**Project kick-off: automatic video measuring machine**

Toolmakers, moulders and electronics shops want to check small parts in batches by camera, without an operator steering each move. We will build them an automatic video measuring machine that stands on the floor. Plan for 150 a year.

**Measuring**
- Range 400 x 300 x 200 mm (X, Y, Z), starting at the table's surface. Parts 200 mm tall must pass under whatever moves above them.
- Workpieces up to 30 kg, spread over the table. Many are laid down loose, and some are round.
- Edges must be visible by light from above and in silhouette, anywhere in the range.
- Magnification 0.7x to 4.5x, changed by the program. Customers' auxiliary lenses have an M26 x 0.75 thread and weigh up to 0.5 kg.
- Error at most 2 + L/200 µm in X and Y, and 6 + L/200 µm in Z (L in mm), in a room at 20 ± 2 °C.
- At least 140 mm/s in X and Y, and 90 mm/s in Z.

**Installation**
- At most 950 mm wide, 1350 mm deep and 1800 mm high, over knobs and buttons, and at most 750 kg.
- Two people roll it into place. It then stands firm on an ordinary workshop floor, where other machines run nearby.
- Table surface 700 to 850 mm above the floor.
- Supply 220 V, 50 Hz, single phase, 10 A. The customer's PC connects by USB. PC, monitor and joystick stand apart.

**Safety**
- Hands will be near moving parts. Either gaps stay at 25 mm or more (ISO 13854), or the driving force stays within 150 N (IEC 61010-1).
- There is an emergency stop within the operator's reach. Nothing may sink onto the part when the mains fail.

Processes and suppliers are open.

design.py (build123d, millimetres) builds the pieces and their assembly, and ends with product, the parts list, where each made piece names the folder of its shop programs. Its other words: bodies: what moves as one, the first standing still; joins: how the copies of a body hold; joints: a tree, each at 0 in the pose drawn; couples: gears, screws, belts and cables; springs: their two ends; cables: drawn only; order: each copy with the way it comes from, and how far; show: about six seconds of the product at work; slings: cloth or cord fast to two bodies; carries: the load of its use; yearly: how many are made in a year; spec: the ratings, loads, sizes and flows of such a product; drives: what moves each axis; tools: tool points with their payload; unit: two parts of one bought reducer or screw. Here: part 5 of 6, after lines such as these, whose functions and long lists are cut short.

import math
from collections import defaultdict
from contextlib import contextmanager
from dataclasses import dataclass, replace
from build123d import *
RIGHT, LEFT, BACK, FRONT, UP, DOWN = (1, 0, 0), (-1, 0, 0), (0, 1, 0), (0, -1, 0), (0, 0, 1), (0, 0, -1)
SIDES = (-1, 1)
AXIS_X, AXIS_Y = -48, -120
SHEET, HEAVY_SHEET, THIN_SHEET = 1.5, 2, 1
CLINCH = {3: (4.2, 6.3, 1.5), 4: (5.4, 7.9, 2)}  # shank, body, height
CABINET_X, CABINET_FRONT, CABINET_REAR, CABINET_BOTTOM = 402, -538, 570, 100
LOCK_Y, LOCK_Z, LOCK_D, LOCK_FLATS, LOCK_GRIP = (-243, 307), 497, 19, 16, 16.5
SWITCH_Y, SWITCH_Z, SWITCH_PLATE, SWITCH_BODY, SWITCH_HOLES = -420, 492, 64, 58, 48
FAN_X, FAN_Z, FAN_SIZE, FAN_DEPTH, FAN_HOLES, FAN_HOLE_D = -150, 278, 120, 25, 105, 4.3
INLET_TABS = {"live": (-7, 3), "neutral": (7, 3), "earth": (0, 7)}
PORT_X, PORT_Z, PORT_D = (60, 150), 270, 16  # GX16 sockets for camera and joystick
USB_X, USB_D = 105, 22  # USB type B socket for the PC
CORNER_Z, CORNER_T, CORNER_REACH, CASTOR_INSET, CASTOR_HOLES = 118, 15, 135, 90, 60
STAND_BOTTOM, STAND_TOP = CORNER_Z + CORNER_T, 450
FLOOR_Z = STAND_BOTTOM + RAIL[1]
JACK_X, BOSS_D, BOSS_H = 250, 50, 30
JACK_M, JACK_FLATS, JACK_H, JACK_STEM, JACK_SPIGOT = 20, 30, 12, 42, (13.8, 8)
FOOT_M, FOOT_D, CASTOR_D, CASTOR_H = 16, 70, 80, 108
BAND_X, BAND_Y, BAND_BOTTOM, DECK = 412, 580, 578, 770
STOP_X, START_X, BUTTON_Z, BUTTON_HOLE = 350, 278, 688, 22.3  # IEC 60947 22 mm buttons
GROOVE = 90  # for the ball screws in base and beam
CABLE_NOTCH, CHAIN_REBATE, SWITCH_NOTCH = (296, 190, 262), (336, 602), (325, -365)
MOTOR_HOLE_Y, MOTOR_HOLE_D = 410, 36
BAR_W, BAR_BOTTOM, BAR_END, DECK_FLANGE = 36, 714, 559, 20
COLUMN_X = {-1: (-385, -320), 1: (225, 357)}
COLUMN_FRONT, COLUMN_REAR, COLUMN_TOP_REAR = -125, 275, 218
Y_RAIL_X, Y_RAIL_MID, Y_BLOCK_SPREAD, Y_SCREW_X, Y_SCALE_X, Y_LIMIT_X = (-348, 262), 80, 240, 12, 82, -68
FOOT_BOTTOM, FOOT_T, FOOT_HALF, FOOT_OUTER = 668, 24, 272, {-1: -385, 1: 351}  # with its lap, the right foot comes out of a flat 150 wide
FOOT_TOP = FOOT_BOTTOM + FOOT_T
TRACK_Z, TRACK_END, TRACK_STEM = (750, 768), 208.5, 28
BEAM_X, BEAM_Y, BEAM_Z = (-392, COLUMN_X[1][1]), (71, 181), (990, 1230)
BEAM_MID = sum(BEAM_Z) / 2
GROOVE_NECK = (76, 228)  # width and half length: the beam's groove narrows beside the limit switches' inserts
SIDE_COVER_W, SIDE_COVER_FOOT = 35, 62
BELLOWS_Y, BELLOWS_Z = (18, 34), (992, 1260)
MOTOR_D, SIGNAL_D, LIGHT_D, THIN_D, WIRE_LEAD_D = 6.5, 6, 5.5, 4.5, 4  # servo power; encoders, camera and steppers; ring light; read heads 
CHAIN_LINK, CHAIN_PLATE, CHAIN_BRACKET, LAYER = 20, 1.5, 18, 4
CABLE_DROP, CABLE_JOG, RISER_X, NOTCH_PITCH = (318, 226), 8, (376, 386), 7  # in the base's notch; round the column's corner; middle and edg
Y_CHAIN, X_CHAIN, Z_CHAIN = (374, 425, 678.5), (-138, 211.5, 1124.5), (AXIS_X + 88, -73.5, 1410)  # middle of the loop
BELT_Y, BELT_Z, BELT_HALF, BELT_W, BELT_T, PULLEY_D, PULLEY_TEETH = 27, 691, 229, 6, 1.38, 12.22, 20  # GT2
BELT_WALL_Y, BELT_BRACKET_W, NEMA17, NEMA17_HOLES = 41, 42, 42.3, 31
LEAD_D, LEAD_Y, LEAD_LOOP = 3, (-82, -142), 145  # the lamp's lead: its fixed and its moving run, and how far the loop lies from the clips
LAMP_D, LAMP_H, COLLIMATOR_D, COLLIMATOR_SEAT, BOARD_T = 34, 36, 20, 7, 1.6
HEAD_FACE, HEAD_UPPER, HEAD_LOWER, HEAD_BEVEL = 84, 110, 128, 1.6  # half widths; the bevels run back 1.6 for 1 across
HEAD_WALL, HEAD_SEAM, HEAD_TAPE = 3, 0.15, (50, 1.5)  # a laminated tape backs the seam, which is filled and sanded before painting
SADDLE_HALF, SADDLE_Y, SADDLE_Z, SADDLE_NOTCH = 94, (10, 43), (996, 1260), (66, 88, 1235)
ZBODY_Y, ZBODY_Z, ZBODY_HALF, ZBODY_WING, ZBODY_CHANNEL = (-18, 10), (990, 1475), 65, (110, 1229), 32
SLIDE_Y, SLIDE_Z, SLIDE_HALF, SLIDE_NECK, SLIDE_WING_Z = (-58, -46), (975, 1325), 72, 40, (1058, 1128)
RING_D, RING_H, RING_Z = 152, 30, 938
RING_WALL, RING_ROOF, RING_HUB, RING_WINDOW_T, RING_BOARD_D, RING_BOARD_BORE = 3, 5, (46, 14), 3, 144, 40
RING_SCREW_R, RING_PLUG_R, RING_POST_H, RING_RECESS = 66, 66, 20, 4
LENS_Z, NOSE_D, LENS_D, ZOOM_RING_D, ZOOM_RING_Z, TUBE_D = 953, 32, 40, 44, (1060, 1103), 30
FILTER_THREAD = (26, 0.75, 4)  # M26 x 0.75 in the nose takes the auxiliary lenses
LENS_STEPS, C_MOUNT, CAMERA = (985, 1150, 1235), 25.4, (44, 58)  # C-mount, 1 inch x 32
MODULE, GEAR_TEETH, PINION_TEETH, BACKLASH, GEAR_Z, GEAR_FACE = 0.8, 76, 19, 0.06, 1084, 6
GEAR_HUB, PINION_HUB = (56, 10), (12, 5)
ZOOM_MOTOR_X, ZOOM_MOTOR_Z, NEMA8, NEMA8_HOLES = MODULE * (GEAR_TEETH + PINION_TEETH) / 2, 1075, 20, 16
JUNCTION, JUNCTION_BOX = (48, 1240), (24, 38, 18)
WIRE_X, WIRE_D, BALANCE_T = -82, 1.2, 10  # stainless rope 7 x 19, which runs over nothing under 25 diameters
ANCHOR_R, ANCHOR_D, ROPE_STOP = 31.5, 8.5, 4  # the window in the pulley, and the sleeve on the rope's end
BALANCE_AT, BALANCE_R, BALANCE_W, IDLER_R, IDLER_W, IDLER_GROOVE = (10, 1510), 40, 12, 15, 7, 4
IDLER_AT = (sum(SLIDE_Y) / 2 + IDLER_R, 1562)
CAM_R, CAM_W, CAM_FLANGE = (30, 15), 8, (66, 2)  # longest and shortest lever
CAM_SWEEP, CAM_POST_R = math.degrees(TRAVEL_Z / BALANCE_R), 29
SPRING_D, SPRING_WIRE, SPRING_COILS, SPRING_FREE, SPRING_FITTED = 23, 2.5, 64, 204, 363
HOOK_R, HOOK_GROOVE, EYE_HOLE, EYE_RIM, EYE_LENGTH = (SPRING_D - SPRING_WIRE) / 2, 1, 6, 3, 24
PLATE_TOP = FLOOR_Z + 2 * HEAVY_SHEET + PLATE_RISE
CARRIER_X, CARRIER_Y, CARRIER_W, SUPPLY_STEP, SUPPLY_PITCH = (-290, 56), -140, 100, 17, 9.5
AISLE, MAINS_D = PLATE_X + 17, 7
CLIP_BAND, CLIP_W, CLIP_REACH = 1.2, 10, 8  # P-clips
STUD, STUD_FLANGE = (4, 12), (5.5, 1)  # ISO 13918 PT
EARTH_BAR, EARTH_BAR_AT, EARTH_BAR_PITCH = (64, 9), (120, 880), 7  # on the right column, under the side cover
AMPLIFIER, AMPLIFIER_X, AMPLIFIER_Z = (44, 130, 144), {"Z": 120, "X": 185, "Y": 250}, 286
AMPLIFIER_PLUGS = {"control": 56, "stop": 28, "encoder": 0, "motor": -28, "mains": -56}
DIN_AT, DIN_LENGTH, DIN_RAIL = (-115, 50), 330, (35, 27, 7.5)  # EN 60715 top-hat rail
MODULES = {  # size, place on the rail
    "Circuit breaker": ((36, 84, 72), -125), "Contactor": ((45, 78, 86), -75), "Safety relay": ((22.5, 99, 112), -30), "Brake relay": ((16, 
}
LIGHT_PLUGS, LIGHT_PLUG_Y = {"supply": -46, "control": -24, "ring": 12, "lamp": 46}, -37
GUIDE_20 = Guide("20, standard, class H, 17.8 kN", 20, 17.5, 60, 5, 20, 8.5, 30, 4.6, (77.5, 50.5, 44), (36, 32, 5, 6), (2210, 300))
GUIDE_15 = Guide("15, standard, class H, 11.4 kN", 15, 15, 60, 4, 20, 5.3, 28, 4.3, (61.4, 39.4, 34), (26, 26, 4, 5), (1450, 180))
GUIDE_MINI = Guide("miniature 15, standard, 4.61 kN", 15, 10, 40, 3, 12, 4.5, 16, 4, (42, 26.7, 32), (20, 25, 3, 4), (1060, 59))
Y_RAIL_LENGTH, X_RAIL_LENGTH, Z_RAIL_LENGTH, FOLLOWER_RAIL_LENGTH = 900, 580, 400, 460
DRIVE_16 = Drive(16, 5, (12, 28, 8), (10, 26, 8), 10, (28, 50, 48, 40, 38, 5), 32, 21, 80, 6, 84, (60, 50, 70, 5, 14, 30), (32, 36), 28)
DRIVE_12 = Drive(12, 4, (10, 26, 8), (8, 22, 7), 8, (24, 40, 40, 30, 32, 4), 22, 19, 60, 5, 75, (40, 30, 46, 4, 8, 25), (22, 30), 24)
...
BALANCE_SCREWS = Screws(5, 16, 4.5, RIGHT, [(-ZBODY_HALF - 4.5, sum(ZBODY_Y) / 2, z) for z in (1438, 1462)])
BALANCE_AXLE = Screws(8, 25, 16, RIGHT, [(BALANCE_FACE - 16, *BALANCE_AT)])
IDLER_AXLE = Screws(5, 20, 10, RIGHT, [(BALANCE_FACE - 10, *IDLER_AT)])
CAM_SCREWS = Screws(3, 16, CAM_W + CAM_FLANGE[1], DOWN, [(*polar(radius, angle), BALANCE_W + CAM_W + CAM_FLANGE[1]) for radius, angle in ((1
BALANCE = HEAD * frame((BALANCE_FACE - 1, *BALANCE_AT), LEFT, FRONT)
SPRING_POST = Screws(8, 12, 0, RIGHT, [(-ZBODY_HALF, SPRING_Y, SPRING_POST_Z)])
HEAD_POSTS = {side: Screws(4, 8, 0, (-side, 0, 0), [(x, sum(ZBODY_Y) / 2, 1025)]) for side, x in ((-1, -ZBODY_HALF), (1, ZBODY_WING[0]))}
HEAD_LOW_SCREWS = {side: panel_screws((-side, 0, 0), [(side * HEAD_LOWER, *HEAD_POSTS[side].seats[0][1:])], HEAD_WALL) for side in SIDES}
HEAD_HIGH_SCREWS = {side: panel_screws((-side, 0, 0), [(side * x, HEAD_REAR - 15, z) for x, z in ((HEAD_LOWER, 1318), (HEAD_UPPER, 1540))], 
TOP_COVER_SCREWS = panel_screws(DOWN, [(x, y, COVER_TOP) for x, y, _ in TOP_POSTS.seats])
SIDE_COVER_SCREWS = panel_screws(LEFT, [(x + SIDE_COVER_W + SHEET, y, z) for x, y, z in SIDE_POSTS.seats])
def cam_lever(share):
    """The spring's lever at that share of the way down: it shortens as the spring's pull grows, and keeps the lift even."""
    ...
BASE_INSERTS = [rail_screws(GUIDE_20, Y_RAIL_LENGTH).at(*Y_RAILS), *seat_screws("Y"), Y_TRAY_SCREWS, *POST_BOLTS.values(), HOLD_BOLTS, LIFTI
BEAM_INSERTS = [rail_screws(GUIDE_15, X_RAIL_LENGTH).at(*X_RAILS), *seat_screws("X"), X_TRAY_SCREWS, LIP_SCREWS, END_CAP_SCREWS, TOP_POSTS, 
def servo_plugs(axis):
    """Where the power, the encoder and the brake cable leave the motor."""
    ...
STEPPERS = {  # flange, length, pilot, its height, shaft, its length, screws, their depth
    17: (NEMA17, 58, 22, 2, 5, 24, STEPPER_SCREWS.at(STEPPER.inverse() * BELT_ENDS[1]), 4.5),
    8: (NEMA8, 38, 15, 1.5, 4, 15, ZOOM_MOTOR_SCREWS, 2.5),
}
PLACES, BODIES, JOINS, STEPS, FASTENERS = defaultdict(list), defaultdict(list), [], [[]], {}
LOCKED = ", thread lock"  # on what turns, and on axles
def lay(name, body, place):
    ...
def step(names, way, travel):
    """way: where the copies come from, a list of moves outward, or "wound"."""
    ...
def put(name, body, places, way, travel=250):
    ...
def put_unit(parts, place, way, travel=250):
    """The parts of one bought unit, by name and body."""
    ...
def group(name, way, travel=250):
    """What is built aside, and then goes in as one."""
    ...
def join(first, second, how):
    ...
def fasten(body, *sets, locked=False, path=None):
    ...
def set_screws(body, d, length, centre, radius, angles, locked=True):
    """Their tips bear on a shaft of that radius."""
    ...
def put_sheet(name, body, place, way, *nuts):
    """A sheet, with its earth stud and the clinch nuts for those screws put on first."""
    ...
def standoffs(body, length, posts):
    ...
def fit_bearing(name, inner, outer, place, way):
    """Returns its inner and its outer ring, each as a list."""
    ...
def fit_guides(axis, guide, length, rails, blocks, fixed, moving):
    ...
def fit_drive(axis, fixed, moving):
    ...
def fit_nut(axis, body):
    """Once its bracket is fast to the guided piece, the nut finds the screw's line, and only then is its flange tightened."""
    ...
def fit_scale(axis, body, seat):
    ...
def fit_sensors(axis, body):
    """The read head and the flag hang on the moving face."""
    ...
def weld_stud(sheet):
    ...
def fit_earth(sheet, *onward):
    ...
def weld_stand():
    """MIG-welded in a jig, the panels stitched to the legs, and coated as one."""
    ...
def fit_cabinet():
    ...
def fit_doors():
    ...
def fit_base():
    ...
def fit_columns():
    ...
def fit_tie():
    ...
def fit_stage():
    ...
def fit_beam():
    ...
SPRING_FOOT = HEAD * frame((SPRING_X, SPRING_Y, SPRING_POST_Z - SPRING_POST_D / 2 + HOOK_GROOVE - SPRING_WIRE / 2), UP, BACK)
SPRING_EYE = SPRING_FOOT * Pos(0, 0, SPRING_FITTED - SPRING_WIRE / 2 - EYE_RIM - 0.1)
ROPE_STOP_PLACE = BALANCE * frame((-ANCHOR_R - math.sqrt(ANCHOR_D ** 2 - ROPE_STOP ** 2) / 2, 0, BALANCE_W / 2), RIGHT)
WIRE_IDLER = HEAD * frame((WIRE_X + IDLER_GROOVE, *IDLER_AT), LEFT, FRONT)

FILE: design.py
def fit_balance():
    put("Balance bracket", "carriage", HEAD, LEFT, 60)
    fasten("carriage", BALANCE_SCREWS.at(HEAD))
    put("Pulley spacer", "carriage", BALANCE * Pos(0, 0, -1), LEFT, 60)
    with group("balance pulley", LEFT, 60):
        pulley = put("Balance pulley", "balance pulley", BALANCE, LEFT)
        for z in (BALANCE_W - 10, BALANCE_W - 5):
            join(fit_bearing("Pulley bearing", "carriage", "balance pulley", BALANCE * Pos(0, 0, z), LEFT)[1], pulley, "press")
        put("Rope stop", "balance pulley", ROPE_STOP_PLACE, LEFT, 30)
        put("Rope post", "balance pulley", BALANCE * Pos(CAM_SCREWS.along(CAM_SCREWS.grip)[-1]), LEFT, 30)
        put("Balance cam", "balance pulley", BALANCE, LEFT, 60)
        fasten("balance pulley", CAM_SCREWS.at(BALANCE), locked=True)
    put("Pulley spacer", "carriage", BALANCE * Pos(0, 0, BALANCE_W), LEFT, 60)
    put("Wire idler spacer", "carriage", HEAD * frame((BALANCE_FACE, *IDLER_AT), LEFT), LEFT, 60)
    with group("wire idler", LEFT, 60):
        idler = put("Wire idler", "wire idler", WIRE_IDLER, LEFT)
        join(fit_bearing("Idler bearing", "carriage", "wire idler", WIRE_IDLER * Pos(0, 0, IDLER_W - 5), LEFT)[1], idler, "press")
    fasten("carriage", BALANCE_AXLE.at(HEAD), IDLER_AXLE.at(HEAD), locked=True)
    put("Spring post", "carriage", HEAD * frame(*SPRING_POST.seats, LEFT), LEFT, 60)  # with thread lock, as is the rope's terminal
    put("Balance spring", "carriage", SPRING_FOOT, [(0, 0, -2 * HOOK_GROOVE), (-60, 0, 0)])
    put("Spring eye", "spring eye", SPRING_EYE, (0, *polar(1, -20)), 40)
    STEPS[-1][-1]["turn"] = {"at": list((SPRING_FOOT * Pos(0, 0, SPRING_FITTED - HOOK_R)).position), "axis": list(LEFT), "angle": 110}  # round the hook to its gap


def fit_z_unit():
    with group("Z unit", FRONT):
        body = put("Z body", "carriage", HEAD, FRONT)
        fit_scale("Z", "carriage", body)
        fit_guides("Z", GUIDE_15, Z_RAIL_LENGTH, Z_RAILS, Z_BLOCKS, "carriage", "slide")
        fit_drive("Z", "carriage", "slide")
        fit_balance()
    fasten("carriage", ZBODY_SCREWS.at(HEAD))
    with group("Z slide", FRONT):
        put("Slide plate", "slide", HEAD, FRONT)
        fit_sensors("Z", "slide")
        put("Lens seat", "slide", CLAMPS, FRONT)
        put("Slot switch", "slide", ZOOM_HOME, FRONT)
        put("Junction block", "slide", HEAD, FRONT)
        put("Rope terminal", "slide", HEAD * Pos(*ROPE_TERMINAL.seats), UP)
        fasten("slide", CLAMP_SEAT_SCREWS.at(*CLAMPS), LIMIT_SCREWS.at(ZOOM_HOME), JUNCTION_SCREWS.at(HEAD))
    fasten("slide", Z_BLOCK_SCREWS)
    fit_nut("Z", "slide")
    put_sheet("Z chain arm", "slide", HEAD, FRONT, MOVING_END["Z"])
    fasten("slide", Z_ARM_SCREWS.at(HEAD))
    put("Z cable chain", "carriage", CHAINS["Z"][1], RIGHT, 100)
    fasten("carriage", FIXED_END["Z"])
    fasten("slide", MOVING_END["Z"])


def fit_optics():
    gear, pinion, light = OPTICS * Pos(0, 0, GEAR_Z), OPTICS * Pos(ZOOM_MOTOR_X, 0, GEAR_Z), OPTICS * Pos(0, 0, RING_Z)
    with group("lens", FRONT):
        lens = step([lay("Zoom lens barrel", "slide", OPTICS), lay("Zoom ring", "zoom", OPTICS * Pos(0, 0, ZOOM_RING_Z[0])),
                     lay("Front lens", "slide", OPTICS * frame((0, 0, LENS_Z + 8), DOWN))], FRONT, 100)[:1]
        join(["Front lens-1"], lens, "glue")  # it comes cemented in the barrel
        put("Zoom gear", "zoom", gear, UP)
        set_screws("zoom", 3, 5, gear * Pos(0, 0, GEAR_FACE + GEAR_HUB[1] / 2), ZOOM_RING_D / 2, GEAR_SET_ANGLES)
        put("Zoom flag", "zoom", gear * ZOOM_FLAG, UP)
        fasten("zoom", ZOOM_FLAG_SCREWS.at(gear * ZOOM_FLAG), locked=True)
        put("Camera", "slide", OPTICS * Pos(0, 0, LENS_STEPS[2]), UP, 60)
    join(put("Lens cap", "slide", CLAMPS, FRONT), lens, "clamp")
    fasten("slide", CLAMP_SCREWS.at(*CLAMPS))
    with group("zoom drive", RIGHT, 100):
        put("Zoom bracket", "slide", HEAD, UP)
        put_unit({"Zoom stepper case": "slide", "Zoom stepper rotor": "zoom pinion"}, ZOOM_MOTOR, DOWN, 60)
        fasten("slide", ZOOM_MOTOR_SCREWS.at(ZOOM_MOTOR))
        put("Zoom pinion", "zoom pinion", pinion, UP, 60)
        set_screws("zoom pinion", 2, 4, pinion * Pos(0, 0, -PINION_HUB[1] / 2), 2, [0])
    fasten("slide", ZOOM_BRACKET_SCREWS.at(HEAD))
    with group("ring light", DOWN, 80):
        put("Ring housing", "slide", light, UP)
        put("Ring board", "slide", light * frame((0, 0, RING_H - RING_ROOF), DOWN, LEFT), DOWN, 60)
        standoffs("slide", RING_POST_H, RING_BOARD_SCREWS.at(light))
        put("Ring window", "slide", light * Pos(0, 0, RING_WINDOW_Z), DOWN, 60)
        fasten("slide", RING_WINDOW_SCREWS.at(light * Pos(0, 0, RING_WINDOW_Z)))
    set_screws("slide", 4, 6, light * Pos(0, 0, RING_H + RING_HUB[1] / 2), NOSE_D / 2, RING_SET_ANGLES, locked=False)
    put("Slide skirt", "slide", HEAD, FRONT)
    fasten("slide", *[screws.at(HEAD) for screws in SKIRT_SCREWS.values()])


def fit_band():
    with group("band", FRONT, 1200):
        front = put("Front band", "frame", HERE, FRONT)
        sides = put("Left band", "frame", HERE, LEFT) + put("Right band", "frame", HERE, RIGHT)
        join(front, sides, "weld")  # TIG, ground flush
        weld_stud(*front)
        fit_earth(*front)
        put("Stop legend", "frame", BUTTONS["Stop"], FRONT, 60)
        put_unit({"Stop button collar": "frame", "Stop button head": "frame"}, BUTTONS["Stop"] * Pos(0, 0, THIN_SHEET), FRONT, 60)
        put_unit({"Start button bezel": "frame", "Start button cap": "frame"}, BUTTONS["Start"], FRONT, 60)
        for name, place in BUTTONS.items():
            put(f"{name} button contacts", "frame", place * Pos(0, 0, -SHEET), BACK, 100)
    put("Rear band", "frame", HERE, BACK)
    fasten("frame", *BAND_SCREWS.values(), REAR_BAND_SCREWS)
    put_sheet("Rear deck", "frame", HERE, [(0, 0, DECK_FLANGE + 2), (0, 600, 0)])
    fasten("frame", *REAR_DECK_SCREWS.values())
    for side, hand in zip(SIDES, ("Left", "Right")):  # "glue": the end frames hang on hook-and-loop tape, and peel off for service
        for k, (place, wall) in enumerate(zip(TRACK_ENDS[side], ("Front band-1", "Rear band-1")), 1):
            cover = put(f"Pleated bellows, {hand.lower()} track", "frame", place * frame((0, 0, TRACK_Z[0] - FOOT_TOP), UP, BACK), "opened")
            join(cover, [f"{hand} track bracket-{k}", wall], "glue")


def fit_covers():
    for side, hand, wall in zip(SIDES, ("left", "right"), ("End cap-1", "Side cover-1")):
        place = frame((AXIS_X + side * SADDLE_HALF, BELLOWS_Y[1], sum(BELLOWS_Z) / 2), FRONT, (side, 0, 0))
        join(put(f"Pleated bellows, beam {hand}", "bridge", place, "opened"), ["Saddle-1", wall], "glue")  # hook-and-loop tape
    standoffs("bridge", 60, TOP_POSTS)
    standoffs("bridge", SIDE_COVER_W, SIDE_POSTS)
    put_sheet("Beam cover", "bridge", HERE, [(0, 14, 0), (0, 0, 40), (0, 300, 0)])
    put_sheet("End cap", "bridge", HERE, LEFT)
    with group("side cover", RIGHT):
        cover = put("Side cover", "bridge", HERE, RIGHT)
        join(cover, put("Side cover rim", "bridge", HERE, LEFT), "weld")
        weld_stud(*cover)
        fit_earth(*cover)
    fasten("bridge", TOP_COVER_SCREWS, END_CAP_SCREWS, SIDE_COVER_SCREWS)
    put_sheet("Head back", "carriage", HEAD, BACK, *[screws.at(HEAD) for screws in HEAD_HIGH_SCREWS.values()])
    fasten("carriage", BACK_PLATE_SCREWS.at(HEAD))
    for posts in HEAD_POSTS.values():
        standoffs("carriage", round(HEAD_LOWER - HEAD_WALL - abs(posts.seats[0][0])), posts.at(HEAD))
    with group("head cover", FRONT, 400):
        left, right = put("Left head shell", "carriage", HEAD, LEFT), put("Right head shell", "carriage", HEAD, RIGHT)
        join(left, right, "glue")  # with methacrylate, in a jig; the cover is painted as one piece
        join(put("Head tape", "carriage", HEAD, "poured"), left + right, "glue")
    fasten("carriage", *[screws.at(HEAD) for screws in (*HEAD_LOW_SCREWS.values(), *HEAD_HIGH_SCREWS.values())])


weld_stand()
fit_cabinet()
fit_base()
fit_columns()
fit_tie()
fit_stage()
fit_beam()
fit_z_unit()
fit_optics()
fit_doors()
fit_band()
fit_covers()


# ---------------------------------------------------------------- cables

def spot(place, point):
    return tuple((place * Pos(point)).position)


def cable(d, *legs, finish="black rubber"):
    """Legs of a body and its corners (x, y, z), or (x, y, z, radius); a corner is bent to 3 d where there is room."""
    corners = [(body, Vector(corner[:3]), (*corner, 3 * d)[3]) for body, *points in legs for corner in points]
    corners = [corner for corner, before in zip(corners, [None, *corners]) if not before or (corner[1] - before[1]).length > 0.1]
    runs = [b[1] - a[1] for a, b in zip(corners, corners[1:])]
    stations = [(corners[0][0], corners[0][1], runs[0])]
    for (body, point, radius), before, after in zip(corners[1:], runs, runs[1:]):
        reach = min(radius, before.length / 2, after.length / 2)
        stations += [(body, point - before.normalized() * reach, before), (body, point + after.normalized() * reach, after)]
    stations.append((corners[-1][0], corners[-1][1], runs[-1]))
    stations = [station for station, before in zip(stations, [None, *stations]) if not before or (station[1] - before[1]).length > 0.5]
    return {"d": d, "finish": finish, "through": [[body, [round(v, 1) for v in point], [round(v, 3) + 0 for v in way.normalized()]] for body, point, way in stations]}


def terminal(name, k=0):
    """The k-th terminal from the middle of a unit on the electrical plate."""
    if name in MODULES:
        (width, length, height), x = MODULES[name]
        return DIN_AT[0] + x + (abs(k) - 2) * width / 4, DIN_AT[1] + math.copysign(length / 2 - 6, k), PLATE_TOP + DIN_RAIL[2] + 0.65 * height
    if name in LIGHT_PLUGS:
        return spot(LIGHT_BOARD_PLACE, (LIGHT_PLUGS[name], LIGHT_PLUG_Y, BOARD_T + 7))
    if name in SUPPLIES:
        (length, _, height), _, place = SUPPLIES[name]
        return spot(place, (length / 2 - 6, SUPPLY_PITCH * k, height / 2))
    (_, width, height), (x, y) = UNITS[name]
    return x + 12 * k, y - width / 2 + 6, PLATE_TOP + height / 2


def down_to(end, start, z):
    """From over start, across the cabinet at that height, and down to a terminal."""
    square = min(abs(end[0] - start[0]), abs(end[1] - start[1])) > 24
    return [(start[0], start[1], z), *[(end[0], start[1], z)] * square, (end[0], end[1], z), end]


def to_amplifier(axis, plug, start):
    x, y, z = spot(AMPLIFIERS[axis], (0, AMPLIFIER[1] + 12, AMPLIFIER_PLUGS[plug]))
    return [(start[0], start[1], z), (x, start[1], z), (x, y, z)]


def hop(d, start, end, z, finish="grey rubber"):
    return cable(d, ("frame", start, *down_to(end, start, z)), finish=finish)


def earth_terminal(k):
    return terminal("Terminal row", 2.5 + 0.2 * k)


def earth_lug(sheet):
    return spot(EARTH_STUDS[sheet][1], (0, 16, STUD_FLANGE[1] + 2.5))


def earth_way(k, z):
    """A point at that height in line with a way of the earth bar."""
    return *spot(EARTH_BAR_PLACE, ((k - 2.5) * EARTH_BAR_PITCH, 0, EARTH_BAR[1] / 2))[:2], z


LOOM = {  # the cables that pass the chains: diameter, colour, and their end in the cabinet
    **{f"{axis} motor": (MOTOR_D, "orange", (axis, "motor")) for axis in "XZ"}, **{f"{axis} encoder": (SIGNAL_D, "green", (axis, "encoder")) for axis in "XZ"},
    **{f"{axis} read head": (THIN_D, "black", terminal("Motion controller", 5 + k)) for k, axis in enumerate("YXZ")},
    "X limits": (WIRE_LEAD_D, "black", terminal("Motion controller", 1.5)), "Z limits": (WIRE_LEAD_D, "black", terminal("Motion controller", -2)),
    "Z brake": (THIN_D, "grey", terminal("Brake relay", 3)), "Follower": (SIGNAL_D, "black", terminal("Stepper driver", 1)), "Zoom": (SIGNAL_D, "black", terminal("Terminal row", 1.9)),
    "Camera": (SIGNAL_D, "black", (PORT_X[0], CABINET_REAR - 14, PORT_Z + 4)), "Ring light": (LIGHT_D, "black", terminal("ring")), "Lamp": (LEAD_D, "black", terminal("lamp")),
    "Earth": (WIRE_LEAD_D, "green", earth_terminal(0)),
}
LAYERS = {  # the outer and the inner layer of each chain, from left to right or from front to rear
    "Y": (["Z limits", "Z brake", "Z read head", "Ring light", "Camera", "Zoom", "Z encoder", "Z motor"], ["Lamp", "Y read head", "Follower", "Earth", "X limits", "X read head", "X encoder", "X motor"]),
    "X": (["Ring light", "Z read head", "Camera", "Zoom", "Z motor"], ["X read head", "Z limits", "Earth", "Z brake", "Z encoder"]),
    "Z": (["Camera", "Ring light", "Zoom", "Z read head"],),
}
NOTCH_ROWS = (["Ring light", "Z read head", "Z limits", "X read head"], ["Camera", "Zoom", "Earth"], ["Z motor", "Z encoder", "Z brake"])  # over the beam, from below and from the left


def loom_cable(name, *legs):
    return cable(LOOM[name][0], *legs, finish=f"{LOOM[name][1]} rubber")


def lane(axis, name):
    """How far a cable lies from the middle of a chain's width, and its radius round the loop."""
    chain, layers = CHAINS[axis][0], LAYERS[axis]
    level, layer = next((level, layer) for level, layer in enumerate(layers) if name in layer)
    sizes, k = [LOOM[one][0] for one in layer], layer.index(name)
    gap = (chain.inside[1] - sum(sizes)) / (len(sizes) + 1)
    return sum(sizes[:k]) + sizes[k] / 2 + (k + 1) * gap - chain.inside[1] / 2, chain.radius + LAYER * (len(layers) - 1 - 2 * level)


def round_chain(axis, name):
    across, radius = lane(axis, name)
    return [(body, (*spot(CHAINS[axis][1], (-radius, across, side * radius)), radius)) for body, side in zip(AXES[axis], SIDES)]


def y_lane(name):
    """From the cabinet up through the base's notch, round the Y chain and past the column's corner; the legs, and x and z where they end."""
    (across, radius), (x, y, z), end = lane("Y", name), Y_CHAIN, LOOM[name][2]
    drop = (CABLE_DROP[0] + radius - CHAIN_50.radius, CABLE_DROP[1] - across)
    start = to_amplifier(*end, drop) if isinstance(end[0], str) else down_to(end, drop, 560 - 4 * radius + across)
    legs = [("frame", *start[::-1], (*drop, z - radius), (x + across, drop[1], z - radius)), *round_chain("Y", name),
            ("bridge", (x + across, y - CHAIN_50.moving, z + radius), (x + across + CABLE_JOG, COLUMN_REAR + 4, z + radius))]
    return legs, (x + across + CABLE_JOG, z + radius)


def riser(name, y):
    """On from the Y chain, and up into the side cover at y; the legs, and x where they end."""
    legs, (x, z) = y_lane(name)
    inside = min(x + 2, RISER_X[1])
    return legs + [("bridge", (x, y + 45, z), (inside, y, z), (inside, y, DECK + 30))], inside


def x_lane(name):
    """On up the side cover, round the X chain and over the beam; the legs, and x and z where they meet the saddle."""
    (across, radius), (_, y, z) = lane("X", name), X_CHAIN
    x, row = RISER_X[0] + CHAIN_38.radius - radius, next(k for k, names in enumerate(NOTCH_ROWS) if name in names)
    u, v = AXIS_X + SADDLE_NOTCH[0] + 4 + NOTCH_PITCH * NOTCH_ROWS[row].index(name), SADDLE_NOTCH[2] + 5 + NOTCH_PITCH * row
    legs = [("bridge", earth_way(5, EARTH_BAR_AT[1]), earth_way(5, 905))] if name == "Earth" else riser(name, 195 - 1.6 * lane("Y", name)[0] - 33 * (name in LAYERS["Y"][1]))[0]
    legs += [("bridge", (x, y + across - 6, BEAM_Z[0]), (x, y + across - 6, z - radius), (x - 90, y + across, z - radius)), *round_chain("X", name),
             ("carriage", (u, y + across, z + radius), (u, y - 9 + 0.65 * across, v))]
    return legs, (u, v)


def z_lane(name):
    """On through the saddle's notch and round the Z chain; the legs, and x and y where they come down."""
    (legs, (u, v)), (across, radius), (x, y, _) = x_lane(name), lane("Z", name), Z_CHAIN
    return legs + [("carriage", (u, SADDLE_Y[0] + 2, v), (x + across, y + radius, v)), *round_chain("Z", name)], (x + across, y - radius)


def motor_plug(axis, k):
    drive, _, place = DRIVES[axis]
    x, y, z = servo_plugs(axis)[k]
    return spot(place, (x - drive.length + PLUG[0] / 2, y + PLUG[1] / 2, z) if axis == "Z" else (x - drive.length, y, z))


def supply_cables():
    inlet, tab = (spot(INLET, (*INLET_TABS[name], -32)) for name in ("live", "earth"))
    switch, earth, low = spot(MAIN_SWITCH, (0, 0, -SHEET - 50)), spot(Pos(*EARTH_SCREW.along(EARTH_SCREW.grip)), (0, 16, 2.5)), FLOOR_Z + HEAVY_SHEET + CLIP_BAND + MAINS_D / 2
    cables = [
        cable(MAINS_D, ("frame", inlet, (inlet[0], 460, inlet[2]), (AISLE - 17, 460, inlet[2]), (AISLE - 17, 460, low), (AISLE, 420, low), (AISLE, SWITCH_Y + 10, low), (AISLE, SWITCH_Y + 10, SWITCH_Z), (switch[0], SWITCH_Y + 10, SWITCH_Z))),
        cable(MAINS_D, ("frame", (switch[0], SWITCH_Y - 10, SWITCH_Z), (AISLE - 20, SWITCH_Y - 10, SWITCH_Z), *down_to(terminal("Circuit breaker", -2), (AISLE - 20, SWITCH_Y - 10), 335))),
        cable(3, ("frame", tab, (tab[0], 500, tab[2]), (earth[0], 500, tab[2]), (earth[0], earth[1] + 24, tab[2]), (earth[0], earth[1] + 24, earth[2]), earth), finish="green rubber"),
        hop(6, terminal("Circuit breaker", 2), terminal("Mains filter", -2), 295), hop(6, terminal("Mains filter", 2), terminal("Contactor", 2), 305),
        hop(5, terminal("Mains filter", 0), terminal("24 V supply", -2), 350), hop(5, terminal("Mains filter", -1), terminal("12 V supply", -1), 358),
        hop(4, terminal("24 V supply", 0), terminal("Safety relay", -0.5), 325, "red rubber"), hop(4, terminal("24 V supply", 1), terminal("Motion controller", -7), 245, "red rubber"),
        hop(4, terminal("supply"), terminal("12 V supply", 1), 252, "red rubber"), hop(4, terminal("Motion controller", -6), terminal("Stepper driver", 3), 258),
        hop(4, terminal("Motion controller", -5), terminal("control"), 240), hop(4, terminal("Terminal row", 0.3), terminal("Stepper driver", -1), 262),
        hop(4, terminal("Terminal row", -1.9), terminal("Motion controller", -4), 272),
    ]
    for k, colour in enumerate(("red", "black")):
        fan = spot(FAN, (FAN_SIZE / 2, -40 - 4 * k, 12))
        x = fan[0] + 20 + 4 * k
        cables.append(cable(2, ("frame", fan, (x, *fan[1:]), (x, 520, fan[2]), *down_to(terminal("24 V supply", 3 - 2.5 * k), (x, 520), 328 + 3 * k)), finish=f"{colour} rubber"))
    for k, axis in enumerate(AMPLIFIERS):
        for start, plug, d, y in ((terminal("Contactor", -1 - k), "mains", 6, -25 - 8 * k), (terminal("Motion controller", 2 * k - 3), "control", 5, -12)):
            over = 300 - 8 * k if plug == "mains" else AMPLIFIER_Z + AMPLIFIER_PLUGS[plug]
            cables.append(cable(d, ("frame", start, (*start[:2], over), (start[0], y, over), *to_amplifier(axis, plug, (start[0], y))), finish="grey rubber"))
    for x, deep, end in ((PORT_X[0], 10, terminal("12 V supply", 2)), (USB_X, 24, terminal("Motion controller", 0)), (PORT_X[1], 10, terminal("Motion controller", 2))):
        cables.append(cable(4, ("frame", (x, CABINET_REAR - deep, PORT_Z), (x, 420, PORT_Z), *down_to(end, (x, 420), 346)), finish="grey rubber"))
    for k, place in enumerate(BUTTONS.values()):
        (x, y, z), notch = spot(place, (0, 0, -SHEET - 45)), STOP_X - 10 - 40 * k
        cables.append(cable(4, ("frame", (x, y, z), (x, y + 16, z), (x, y + 16, z - 50), (notch, y + 16, z - 50), (notch, y + 16, STAND_TOP + 12), (290 - 10 * k, -400, STAND_TOP + 12),
                                *down_to(terminal("Safety relay", -1.5 - k), (290 - 10 * k, -400), 344 + 8 * k))))
    return cables


def stop_cables():
    """What the safety relay cuts: the contactor, whose mirror contact it watches, the amplifiers' torque, the steppers' 24 V and the brake's; and it tells the controller."""
    relay, coil, y = terminal("Safety relay", -3.5), terminal("Brake relay", -2), -48
    plugs = [to_amplifier(axis, "stop", (0, y))[1:] for axis in AMPLIFIERS]
    return [
        hop(4, terminal("Safety relay", 0.5), terminal("Contactor", 3), 312, "yellow rubber"), hop(4, terminal("Safety relay", 1.5), terminal("Stepper driver", -3), 322, "red rubber"),
        hop(4, terminal("Safety relay", 2.5), terminal("Motion controller", -7.7), 328, "yellow rubber"), hop(3, terminal("Safety relay", 3.5), terminal("Brake relay", 1), 305, "red rubber"),
        cable(4, ("frame", relay, (*relay[:2], plugs[0][0][2]), (relay[0], *plugs[0][0][1:]), *plugs[0]), finish="yellow rubber"),
        *[cable(4, ("frame", *one[::-1], *other), finish="yellow rubber") for one, other in zip(plugs, plugs[1:])],
        cable(3, ("frame", coil, (*coil[:2], AMPLIFIER_Z + AMPLIFIER_PLUGS["control"]), *to_amplifier("Z", "control", (coil[0], y))), finish="grey rubber"),
    ]


def earth_cables():
    """From the earth terminals on the rail to each stud of the frame, and to the bridge's earth bar; from there to the bridge's covers and the head."""
    rear, band, tray, deck = (earth_lug(f"{name}-1") for name in ("Rear panel", "Front band", "Y chain tray", "Rear deck"))
    x, y, notch, hole = STOP_X + 8, 62 - BAND_Y, (CABLE_DROP[0] + 12, CABLE_NOTCH[2] - 5), (Y_SCREW_X, MOTOR_HOLE_Y + 12)
    ways = [[rear, (*rear[:2], 295), (rear[0], 440, 295), *down_to(earth_terminal(1), (rear[0], 440), 374)],
            [band, (*band[:2], 625), (band[0], y, 625), (x, y, 625), (x, y, STAND_TOP + 20), (268, -400, STAND_TOP + 20), *down_to(earth_terminal(2), (268, -400), 379)],
            [tray, (Y_CHAIN[0], tray[1] - 24, tray[2]), (Y_CHAIN[0], notch[1], tray[2]), (*notch, tray[2]), *down_to(earth_terminal(3), notch, 384)], [deck, (*hole, deck[2]), *down_to(earth_terminal(4), hole, 389)]]
    for k, side in enumerate(SIDES, 1):  # a door's lead hangs in a loop, so that the door can be set aside
        lug = earth_lug(f"Door-{k}")
        ways.append([lug, (*lug[:2], 215), (side * 350, lug[1], 215), (side * 350, lug[1] + 100, 215), (side * 280, lug[1] + 100, 215), *down_to(earth_terminal(4 + k), (side * 280, lug[1] + 100), 394)])
    leads = [[("frame", *way)] for way in ways]
    side, tray, cover, cap, arm, back = (earth_lug(f"{name}-1") for name in ("Side cover", "X chain tray", "Beam cover", "End cap", "X chain arm", "Head back"))
    bar, y = EARTH_BAR_AT[1], BEAM_Y[1] + 3.5
    leads += [riser("Earth", earth_way(0, 0)[1])[0] + [("bridge", earth_way(0, bar - 35), earth_way(0, bar))], [("bridge", earth_way(1, bar), earth_way(1, bar + 18), (*side[:2], side[2] - 18), side)]]
    for k, ends in enumerate(([(tray[0] + 20, y, 1009), (tray[0] + 20, *tray[1:]), tray], [(cover[0] + 74, y, 1003), (cover[0] + 34, *cover[1:]), cover], [(cap[0] + 60, y, 997), (*cap[:2], 997), cap])):
        leads.append([("bridge", earth_way(2 + k, bar), earth_way(2 + k, 950 - 12 * k), (earth_way(0, 0)[0], y, ends[0][2]), *ends)])
    legs, (u, v) = x_lane("Earth")
    leads += [legs + [("carriage", (u, arm[1] + 36, v), (arm[0], arm[1] + 36, v), arm)],
              [("carriage", arm, (arm[0], arm[1] + 26, v), (u, arm[1] + 26, v), (u, -6.5, v), (u + 9, -6.5, back[2] - 26), (*back[:2], back[2] - 26), back)]]
    return [loom_cable("Earth", *legs) for legs in leads]


def base_cables():
    cables = []
    for k, plug in enumerate(("motor", "encoder")):
        (x, y, z), hole = motor_plug("Y", k), (Y_SCREW_X + 5, MOTOR_HOLE_Y - 6 + 12 * k)
        cables.append(cable((MOTOR_D, SIGNAL_D)[k], ("frame", (x, y, z), (x, hole[1], z), (*hole, z), *to_amplifier("Y", plug, hole)), finish="orange rubber" if k == 0 else "green rubber"))
    for k, place in enumerate(LIMITS["Y"]):
        (x, y, z), hole = spot(place, (0, 12.5, 1.5)), (Y_SCREW_X - 6, MOTOR_HOLE_Y + 3 - 6 * k)
        cables.append(cable(3, ("frame", (x, y, z), (x - 22 + 4 * k, y, z), (x - 22 + 4 * k, hole[1], z), (*hole, z), *down_to(terminal("Motion controller", 3 + k), hole, 352 + 4 * k))))
    (x, y, z), hole = spot(THERMOMETERS["Y"], (THERMO[0] / 2, 0, 1.5)), (Y_SCREW_X + 6, MOTOR_HOLE_Y + 14)
    cables.append(cable(3, ("frame", (x, y, z), (x, hole[1], z), (*hole, z), *down_to(terminal("Motion controller", 3.5), hole, 362))))
    return cables


def bridge_cables():
    under, head, lamp = FOOT_BOTTOM - 6, spot(READ_HEADS["Y"], (READ_HEAD[0] / 2, 0, -6)), spot(LAMP, (0, 0, -BOARD_T - 6))
    stepper, hole, loop, radius = spot(STEPPER, (-NEMA17 / 2, 0, -48)), LAMP_WIRE_HOLE, AXIS_X - LEAD_LOOP, (LEAD_Y[0] - LEAD_Y[1]) / 2
    fixed, moving = (spot(place, (0, 0, CLIP_BAND + LEAD_D / 2))[1:] for place in LEAD_CLIPS.values())
    ends = {"Y read head": (head[0], [("bridge", head)]),
            "Lamp": (hole[0], [("bridge", (*hole, under), (*hole, FOOT_TOP + 6), (hole[0] - 30, *fixed), (loop, *fixed, radius)),
                               ("follower", (loop, moving[0], fixed[1], radius), (AXIS_X - 25, *moving), (AXIS_X + 22, *moving), (AXIS_X + 22, AXIS_Y, lamp[2] - 8), (*lamp[:2], lamp[2] - 8), lamp)]),
            "Follower": (stepper[0] - 36, [("bridge", (stepper[0] - 36, *stepper[1:]), stepper)])}
    cables = []
    for name, (turn, rest) in ends.items():
        (legs, (x, z)), d = y_lane(name), LOOM[name][0]
        _, y, held = spot(FOOT_CLIPS[d], (0, 0, CLIP_BAND + d / 2))
        cables.append(loom_cable(name, *legs, ("bridge", (x, y, z), (x, y, held), (COLUMN_X[1][0] + 15, y, held), (TIE_LINE[1], y, under), (turn, y, under)), *rest))
    for k, name in enumerate(("X motor", "X encoder")):
        (legs, x), end = riser(name, 71 + 10 * k), motor_plug("X", k)
        cables.append(loom_cable(name, *legs, ("bridge", (x, *end[1:]), end)))
    left, right = (spot(place, (0, 12.5, 1.5)) for place in LIMITS["X"])
    y, low, corner, neck = BEAM_Y[0] + 20, BEAM_MID - GROOVE / 2 + 2.5, BEAM_MID - GROOVE_NECK[0] / 2 + 2.5, AXIS_X + GROOVE_NECK[1]
    (legs, x), brink = riser("X limits", y), BEAM_Y[0] - 5
    cables.append(loom_cable("X limits", *legs, ("bridge", (x, y, low), (neck + 20, y, low), (neck + 6, y, corner), (right[0], y, corner), (right[0], brink, corner), right)))
    cables.append(cable(3, ("bridge", right, (right[0], brink, corner), (right[0], y, corner), (left[0], y, corner), (left[0], brink, corner), left)))
    sensor, deep, top = spot(THERMOMETERS["X"], (0, -THERMO[1] / 2, 1.5)), y + 5, 2 * BEAM_MID - corner  # its lead crosses the groove's floor, behind the nut
    cables.append(cable(3, ("bridge", right, (right[0], brink, corner), (right[0], deep, corner), (right[0], deep, top), (right[0], brink, top), sensor)))
    return cables

def head_cables():
    (x, z), (width, height, depth) = (AXIS_X + JUNCTION[0], JUNCTION[1]), JUNCTION_BOX
    y, camera, flank = SLIDE_Y[0] - depth / 2, spot(OPTICS, (0, 0, LENS_STEPS[2] + CAMERA[1] + 12)), AXIS_X + ZBODY_WING[0] + 8
    low, high = (spot(place, (0, -12.5, 1.5)) for place in LIMITS["Z"])
    under, over = (spot(THERMOMETERS["Z"], (side * 3, -THERMO[1] / 2, 1.5)) for side in SIDES)
    x_head, z_head, home = spot(READ_HEADS["X"], (0, READ_HEAD[1] / 2, -9)), spot(READ_HEADS["Z"], (READ_HEAD[0] / 2, 0, -12)), spot(ZOOM_HOME, (0, 12.5, 1.5))
    motor, plug, beside_slide = spot(ZOOM_MOTOR, (NEMA8 / 2, 0, -32)), spot(OPTICS, (0, -RING_PLUG_R, RING_Z + RING_H + 2)), AXIS_X + SLIDE_HALF + 10
    legs, (u, v) = x_lane("X read head")
    cables = [loom_cable("X read head", *legs, ("carriage", (u, x_head[1], v), (*x_head[:2], v), x_head))]
    legs, (u, v) = x_lane("Z limits")
    cables.append(loom_cable("Z limits", *legs, ("carriage", (u, SADDLE_Y[0] - 2, v), (flank, high[1], v), (flank, *high[1:]), high)))
    for k, name in enumerate(NOTCH_ROWS[2]):
        (legs, (u, v)), end = x_lane(name), motor_plug("Z", k)
        cables.append(loom_cable(name, *legs, ("carriage", (u, 0, v), (u, 0, end[2] - 40), (u, *end[1:]), end)))
    for name, rise in (("Ring light", -8), ("Zoom", 8)):
        legs, (u, v) = z_lane(name)
        cables.append(loom_cable(name, *legs, ("slide", (u, v, z + rise), (u, y, z + rise), (x + width / 2, y, z + rise))))
    legs, (u, v) = z_lane("Camera")
    turn, low_z, high_z = (u + camera[0]) / 2, camera[2] - 15, camera[2] + 40
    cables.append(loom_cable("Camera", *legs, ("slide", (u, v, low_z), (turn, v, low_z), (turn, v, high_z), (*camera[:2], high_z), camera)))
    legs, (u, v) = z_lane("Z read head")
    cables.append(loom_cable("Z read head", *legs, ("slide", (u, v, z_head[2] + 58), (beside_slide, y, z_head[2] + 58), (beside_slide, z_head[1], z_head[2] + 58), (*z_head[:2], z_head[2] + 24), z_head)))
    return cables + [
        cable(3, ("carriage", high, (flank, *high[1:]), (flank, *over[1:]), over)),
        cable(3, ("carriage", under, (flank, *under[1:]), (flank, *low[1:]), low)),
        cable(3, ("slide", (x + 8, y, z - height / 2), (x + 8, y, motor[2]), (x + 8, *motor[1:]), motor)),
        cable(3, ("slide", (x - 6, y, z - height / 2), (x - 6, y, home[2] + 5), (*home[:2], home[2] + 5), home)),
        cable(LIGHT_D, ("slide", (x, SLIDE_Y[0] - depth, z - 8), (x, plug[1], z - 8), (x, plug[1], plug[2] + 30), (*plug[:2], plug[2] + 30), plug)),
    ]


SPRING_TOP = spot(SPRING_FOOT, (0, 0, SPRING_FITTED))
ROPE_LEAVES = (*SPRING_TOP[:2], BALANCE_AT[1])


def ropes():
    """The balance's two wire ropes; the last line is no cable, but the cord in the follower's belt"""
    x, (y, z), front, over = AXIS_X + WIRE_X, BALANCE_AT, sum(SLIDE_Y) / 2, IDLER_AT[1] + IDLER_R
    cam = [spot(BALANCE, (*polar(min(cam_lever(share), CAM_POST_R), CAM_SWEEP * (0.5 - share)), BALANCE_W + CAM_W / 2)) for share in [k / 20 for k in range(9)]]
    wrap = [spot(BALANCE, (*polar(BALANCE_R, angle), BALANCE_W / 2)) for angle in range(-15, -181, -15)]
    behind = IDLER_R + 2.5  # the rope leans forward from the idler to the pulley
    top, pulley = BELT_Z + PULLEY_TEETH / math.pi, AXIS_X + BELT_HALF
    return [
        cable(WIRE_D, ("slide", (x, front, SLIDE_Z[1] + 16)), ("carriage", (x, front, over, IDLER_R)), ("wire idler", (x, IDLER_AT[0] + behind, over, behind)), ("carriage", (x, y - BALANCE_R, z)),
              ("balance pulley", *wrap, spot(ROPE_STOP_PLACE, (0, 0, ROPE_STOP))), finish="stainless steel"),
        cable(WIRE_D, ("balance pulley", *cam), ("carriage", ROPE_LEAVES), finish="stainless steel"),
        cable(WIRE_D, ("carriage", ROPE_LEAVES), ("spring eye", spot(SPRING_EYE, (0, 0, EYE_LENGTH))), finish="stainless steel"),
        cable(0.4, ("follower", (AXIS_X, BELT_Y, top)), ("belt pulley", (pulley, BELT_Y, top))),
    ]


def copies(name, piece):
    return [place * piece for place in PLACES[name]]


def made(name, material, finish, **more):
    return {name: {"folder": name.lower().replace(" ", "_").replace("-", "_"), "material": material, "finish": finish, **more}}


def all_made(names, material, finish):
    return {name: entry for one in names.split(", ") for name, entry in made(one, material, finish).items()}


def bought(what, material, finish, grams, threads=None, **more):
    return {"bought": what, "material": material, "finish": finish, "grams": grams, **({"threads": threads} if threads else {}), **more}


def along_z(male, d, start, end, pitch=None):
    return [thread(male, d, (0, 0, start), (0, 0, end), pitch)]


def guide_pieces(axis, guide, length):
    what = f"profile rail and blocks {guide.name}, {length} long"
    return {f"{axis} rail": bought(what, "bearing steel", "ground steel", round(guide.grams[0] * length / 1000)),
            f"{axis} guide block": bought(what, "bearing steel", "ground steel", guide.grams[1], block_screws(guide, 0, 0).threads(guide.holes[3]))}


def drive_pieces(axis, watts, torque, grams):
    drive, travel, _ = DRIVES[axis]
    screw = f"ground ball screw and preloaded nut {drive.d} x {drive.lead}, C3, thread {thread_length(drive, travel)} long"
    motor = f"AC servo motor {watts} W, {torque} N m, 3000 rpm, 220 V, with encoder" + (f" and 24 V brake {torque} N m" if axis == "Z" else "")
    return {f"{axis} ball screw": bought(screw, "bearing steel", "ground steel", grams[0], [thread(True, drive.fixed[0], (-JOURNAL, 0, 0), (-2 * drive.fixed[2] - 1, 0, 0), 1)]),
            f"{axis} ball nut": bought(screw, "bearing steel", "ground steel", grams[1]),
            f"{axis} servo stator": bought(motor, "laminated steel and copper in aluminium", BLACK, grams[2]),
            f"{axis} servo rotor": bought(motor, "steel", "ground steel", grams[3]),
            f"{axis} servo encoder": bought(motor, "PA6", "black plastic", grams[4]),
            **({"Z servo brake": bought(motor, "steel", "blackened steel", 200)} if axis == "Z" else {}),
            f"{axis} servo amplifier": bought(f"AC servo amplifier {watts} W, 220 V, with two-channel safe torque off, dynamic brake, brake output and input for a linear scale", "aluminium", "#4a4d52 paint", 900),
            f"{axis} scale": bought(f"open linear encoder scale, 20 um pitch, {travel + 20} long, self-adhesive", "steel tape on aluminium", "brass", round(travel / 9))}


def bearing_pieces(name, what, grams):
    return {f"{name} inner ring": bought(what, "bearing steel", "ground steel", round(0.3 * grams, 1)), f"{name} outer ring": bought(what, "bearing steel", "ground steel", round(0.7 * grams, 1))}


def stepper_pieces(name, size, what, grams):
    return {f"{name} stepper case": bought(what, "laminated steel", BLACK, round(0.8 * grams), STEPPERS[size][6].threads(STEPPERS[size][7])),
            f"{name} stepper rotor": bought(what, "steel", "ground steel", round(0.2 * grams))}


def slide(name, on, moves, at, axis, travel):
    return {"name": name, "type": "slide", "on": on, "moves": moves, "at": list(at), "axis": list(axis), "range": [-travel / 2, travel / 2]}


def wheel(name, on, at, axis, **more):
    return {"name": name, "type": "hinge", "on": on, "moves": name, "at": list(at), "axis": list(axis), **more}


def visit(x, y, z, seconds, **more):
    """The light under the glass follows the lens."""
    return {"move": {"X": x, "light follower": x, "Y": y, "Z": z, **more}, "seconds": seconds}


DARK, LIGHT, WHITE, PALE, BLACK = "#3a3b3d paint", "#dcdde0 paint", "#e6e7ea paint", "#d2d3d6 paint", "#161618 paint"
ALUMINIUM = "aluminium 6061-T6"
LENS, LOCK, CASTOR_NAME = "zoom lens 6.5:1, 0.7x to 4.5x, C-mount, nose thread M26 x 0.75", "cam lock 19 x 16, ramped cam 35, keyed alike", "swivel castor, top plate 80 x 80, 80 x 30 nylon, 250 kg"
STOP, START = "emergency stop, latching mushroom 40, two NC contacts, for a 22.3 hole", "green start button, one NO contact, for a 22.3 hole"
SWITCH, FAN_NAME, PORT = "rotary cam switch 32 A, 0-1, 2-pole, plate 64 x 64", "axial fan 120 x 120 x 25, 24 V 3 W, 135 m3/h", "GX aviation connector, 16 mm panel socket, 8 pins, 5 A"
IDLER, USB = "belt idler GT2, 6 mm belt, with ball bearings, bore 5", "USB type B panel socket, for a 22 mm hole"

PIECES = {
    **all_made("Leg, Lower side rail, Lower end rail, Floor rail, Upper side rail, Upper end rail, Cross beam, Lock bar", "mild steel S235", DARK),
    **made("Corner plate", "mild steel S235", DARK, threads=along_z(False, FOOT_M, 0, CORNER_T)),
    **made("Jack boss", "mild steel S235", DARK, threads=along_z(False, JACK_M, 0, BOSS_H)),
    **made("Jack", "steel C45", "zinc steel", threads=along_z(True, JACK_M, -5, -JACK_STEM)),
    **all_made("Jack cup, Hold-down sleeve", "mild steel S235", "zinc steel"),
    **all_made("Right column foot, Left column foot, Tie", "mild steel S235", "blackened steel"),
    **made("Spring post", "stainless steel 303", "stainless steel", threads=along_z(True, SPRING_POST.d, 0, -SPRING_POST.length)),
    **all_made("Cabinet floor, Front panel, Rear panel, Door, Door hook, Beam cover, End cap, Side cover, Side cover rim", "steel DC01", DARK),
    **all_made("Front band, Right band, Left band, Rear band, Slide skirt", "steel DC01", LIGHT),
    **all_made("Rear deck, Beam lip, Track filler, Right track bracket, Left track bracket, Limit flag, Zoom flag", "steel DC01", BLACK),
    **all_made("Y chain tray, Y chain arm, X chain tray, X chain arm, Z chain arm, Lead tray, Stepper bracket, Idler bracket, Zoom bracket", "steel DC01", BLACK),
    **made("Head back", "steel DC01", WHITE),
    **all_made("Electrical plate, Supply carrier", "galvanised steel DX51D", "zinc steel"),
    **all_made("Damping pad, Buffer, Z buffer, Glass pad", "rubber NBR", "black rubber"),
    **all_made("Right column, Left column", "cast iron", PALE),
    **all_made("Right head shell, Left head shell", "ABS", WHITE),
    **all_made("Stage post, Right stage bar, Left stage bar, Saddle, Slide plate, Balance bracket, Balance pulley, Balance cam, Wire idler", ALUMINIUM, "anodised aluminium"),
    **made("Z body", ALUMINIUM, "anodised aluminium", threads=SPRING_POST.threads()),
    **all_made("Stage plate, Drive housing, Z drive housing, Bearing cap, Z bearing cap, End support, Z end support, Nut bracket, Z nut bracket", ALUMINIUM, "black anodised"),
    **all_made("Follower plate, Belt jaw, Lamp tube, Lens seat, Lens cap, Ring housing", ALUMINIUM, "black anodised"),
    **all_made("Zoom gear, Zoom pinion", "brass C360", "brass"),
    **made("Glass clip", "acetal (POM)", "black plastic"),
    **made("Ring window", "acrylic", "clear"),
    **made("Balance spring", "spring steel", "blackened steel"),
    **all_made("Ring board, Lamp board, Light board", "FR4", "green plastic"),

    "Granite base": bought("granite surface plate, grade 00, lapped, with bonded stainless inserts", "granite", "#232426 plastic", 270000, [t for screws in BASE_INSERTS for t in screws.threads()]),
    "Granite beam": bought("granite beam, grade 00, lapped, with bonded stainless inserts", "granite", "#232426 plastic", 54000, [t for screws in BEAM_INSERTS for t in screws.threads()]),
    "Stage glass": bought("stage glass 456 x 348 x 10, ground parallel", "glass", "clear", 3970),
    **guide_pieces("Y", GUIDE_20, Y_RAIL_LENGTH), **guide_pieces("X", GUIDE_15, X_RAIL_LENGTH), **guide_pieces("Z", GUIDE_15, Z_RAIL_LENGTH),
    **guide_pieces("Follower", GUIDE_MINI, FOLLOWER_RAIL_LENGTH),
    **drive_pieces("Y", 400, 1.27, (650, 230, 950, 360, 90)), **drive_pieces("X", 200, 0.64, (810, 230, 620, 230, 90)), **drive_pieces("Z", 100, 0.32, (280, 150, 330, 110, 40)),
    **bearing_pieces("Fixed bearing", "angular-contact ball bearing 7001, P5, sealed, of a preloaded pair", 22),
    **bearing_pieces("Z fixed bearing", "angular-contact ball bearing 7000, P5, sealed, of a preloaded pair", 19),
    **{f"{name} {part} ring": {"bought": f"BEARING {size}"} for name, size in (("End bearing", 6000), ("Z end bearing", 608), ("Pulley bearing", 688), ("Idler bearing", 625)) for part in ("inner", "outer")},
    "Bearing spacer": bought("spacer ring 12 x 17 x 3, ground", "steel", "ground steel", 2.6), "Z bearing spacer": bought("spacer ring 10 x 15 x 3, ground", "steel", "ground steel", 2.2),
    "Bearing nut" + LOCKED: {"bought": "ISO4035 M12x1"}, "Z bearing nut" + LOCKED: {"bought": "ISO4035 M10x1"},
    "Circlip": bought("shaft circlip DIN 471 10 x 1", "spring steel", "blackened steel", 0.4), "Z circlip": bought("shaft circlip DIN 471 8 x 0.8", "spring steel", "blackened steel", 0.2),
    "Coupling": bought("disc coupling 32 x 36, clamp hubs 14 and 10, 4 N m", "aluminium", "aluminium", 62, coupling_screws(DRIVE_16).threads()),
    "Z coupling": bought("disc coupling 22 x 30, clamp hubs 8 and 8, 1.5 N m", "aluminium", "aluminium", 25, coupling_screws(DRIVE_12).threads()),
    "Read head": bought("linear encoder read head, 0.1 um, 5 V", "aluminium", "#24457a paint", 25, READ_HEAD_SCREWS.threads()),
    "Slot switch": bought("slotted optical limit switch, 24 V, NC", "PBT", "black plastic", 3),
    "Temperature sensor": bought("digital temperature sensor, within 0.1 K at 20 C, 5 V, in a flat case 12 x 8 x 3", "aluminium", "aluminium", 1),
    **stepper_pieces("Follower", 17, "NEMA 17 stepper motor 42 x 40, 0.42 N m, with encoder", 340), **stepper_pieces("Zoom", 8, "NEMA 8 stepper motor 20 x 38, 0.03 N m", 85),
    "Belt pulley": bought("GT2 pulley with one set screw, 20 teeth, for a 5 mm shaft", "aluminium", "aluminium", 6, [thread(False, 3, (2.5, 0, -8), (8, 0, -8))]),
    "Belt idler": bought(IDLER, "aluminium", "aluminium", 2), "Belt idler race": bought(IDLER, "steel", "ground steel", 3),
    "Timing belt": bought("timing belt GT2, 2 mm pitch, 6 wide, endless, 956 long", "rubber", "black rubber", 8, flexible=True),
    "Rubber stop": bought("rubber sleeve 6 x 10 x 16, NBR 70 Shore A", "rubber", "black rubber", 1),
    **{f"Pleated bellows, {where}": bought(f"pleated way cover with end frames, {size}", "fabric", "#131314 fabric", grams)
       for where, size, grams in (("beam left", "268 x 16", 190), ("beam right", "268 x 16", 240), ("left track", "76 x 18", 60), ("right track", "172 x 18", 130))},
    **{name: bought(f"cable chain, inside {chain.inside[0]} x {chain.inside[1]}, outside {chain.outside[0]} x {chain.outside[1]}, bend radius {chain.radius}, with end brackets and tie combs", "PA6", "black plastic", grams, flexible=True)
       for name, chain, grams in (("Cable chain", CHAIN_50, 210), ("X cable chain", CHAIN_38, 200), ("Z cable chain", CHAIN_25, 60))},  # links on pins, drawn as one piece that bends
    "Head tape": bought("glass-fibre tape, 50 wide, laid in methacrylate resin", "resin", "white plastic", 95),
    "Door pad": bought("self-adhesive EPDM foam pad 40 x 20 x 15", "foam", "black rubber", 1.5),
    "Hold-down washer": bought("large washer M10, ISO 7093, 10.5 x 30 x 2.5", "steel", "zinc steel", 12),
    "Beam washer": bought("thick washer M10, DIN 7349, 10.5 x 25 x 4", "steel", "zinc steel", 13),
    "Earth bar": bought("brass earth bar 9 x 9 x 64, six ways", "brass", "brass", 34),
    "Zoom lens barrel": bought(LENS, "aluminium", BLACK, 520, along_z(True, C_MOUNT, LENS_STEPS[2], LENS_STEPS[2] + 4, 0.794)
                               + along_z(False, FILTER_THREAD[0], LENS_Z, LENS_Z + FILTER_THREAD[2], FILTER_THREAD[1])),
    "Zoom ring": bought(LENS, "aluminium", BLACK, 45), "Front lens": bought(LENS, "glass", "clear", 4),
    "Camera": bought("colour CCD camera, 1/2 inch, C-mount, 12 V 3 W", "aluminium", "#24457a paint", 190, along_z(False, C_MOUNT, 0, 6, 0.794)),
    "Collimator lens": bought("plano-convex lens 20, f 30", "glass", "clear", 4),
    "Junction block": bought("junction block with five keyed sockets", "PA6", "yellow plastic", 25),
    "Rope terminal": bought("wire rope threaded terminal M4, swaged on", "stainless steel", "stainless steel", 3, along_z(True, ROPE_TERMINAL.d, 0, -ROPE_TERMINAL.length)),
    "Rope stop": bought("wire rope stop sleeve 4 x 4, crimped on", "copper", "copper", 0.4),
    "Spring eye": bought("wire rope end with eye, swaged on", "stainless steel", "stainless steel", 2.5),
    "Levelling foot": bought("levelling foot M16 x 125, base 70, 1000 kg", "steel", "chrome", 620, along_z(True, FOOT_M, 34, STAND_BOTTOM + 22)),
    "Foot lock nut": {"bought": "ISO4032 M16"}, "Jack lock nut": {"bought": "ISO4035 M20"}, "Nut M5": {"bought": "ISO4032 M5"}, "Nut M4": {"bought": "ISO4032 M4"},
    **{f"Clinch nut M{d}": {"bought": f"CLINCH M{d}"} for d in CLINCH},
    "Castor fork": bought(CASTOR_NAME, "steel", "zinc steel", 620), "Castor wheel": bought(CASTOR_NAME, "PA6", "#2c2c2e plastic", 140),
    "Cam lock barrel": bought(LOCK, "zinc", "#2a2a2c paint", 18, along_z(True, LOCK_D, 0, -LOCK_GRIP, 1)), "Cam lock cam": bought(LOCK, "zinc", "zinc steel", 26),
    "Cam lock nut": bought(LOCK, "steel", "zinc steel", 3, along_z(False, LOCK_D, 0, 3, 1)),
    "Stop legend": bought("emergency stop legend disc 60, for a 22 mm button", "PVC", "#e8c51c plastic", 3),
    "Stop button collar": bought(STOP, "PA6", "black plastic", 8, along_z(True, 22, -1, -14, 1.5)), "Stop button head": bought(STOP, "PA6", "#b3200f plastic", 18),
    "Stop button contacts": bought(STOP, "PA6", "grey plastic", 32, along_z(False, 22, 0, -15, 1.5)),
    "Start button bezel": bought(START, "PA6", "chrome", 8, along_z(True, 22, -1, -14, 1.5)), "Start button cap": bought(START, "PC", "#13885e plastic", 4),
    "Start button contacts": bought(START, "PA6", "grey plastic", 30, along_z(False, 22, 0, -15, 1.5)),
    "Main switch plate": bought(SWITCH, "ABS", "black plastic", 18), "Main switch knob": bought(SWITCH, "PA6", "#8f1a12 plastic", 16),
    "Main switch body": bought(SWITCH, "PA6", "black plastic", 190, SWITCH_SCREWS.threads()),
    "Fan frame": bought(FAN_NAME, "PBT", "black plastic", 120), "Fan impeller": bought(FAN_NAME, "PBT", "black plastic", 35),
    "Mains inlet": bought("IEC appliance inlet C14, 10 A, with fuse, snap-in, 1.5 mm panel", "PA6", "black plastic", 17),
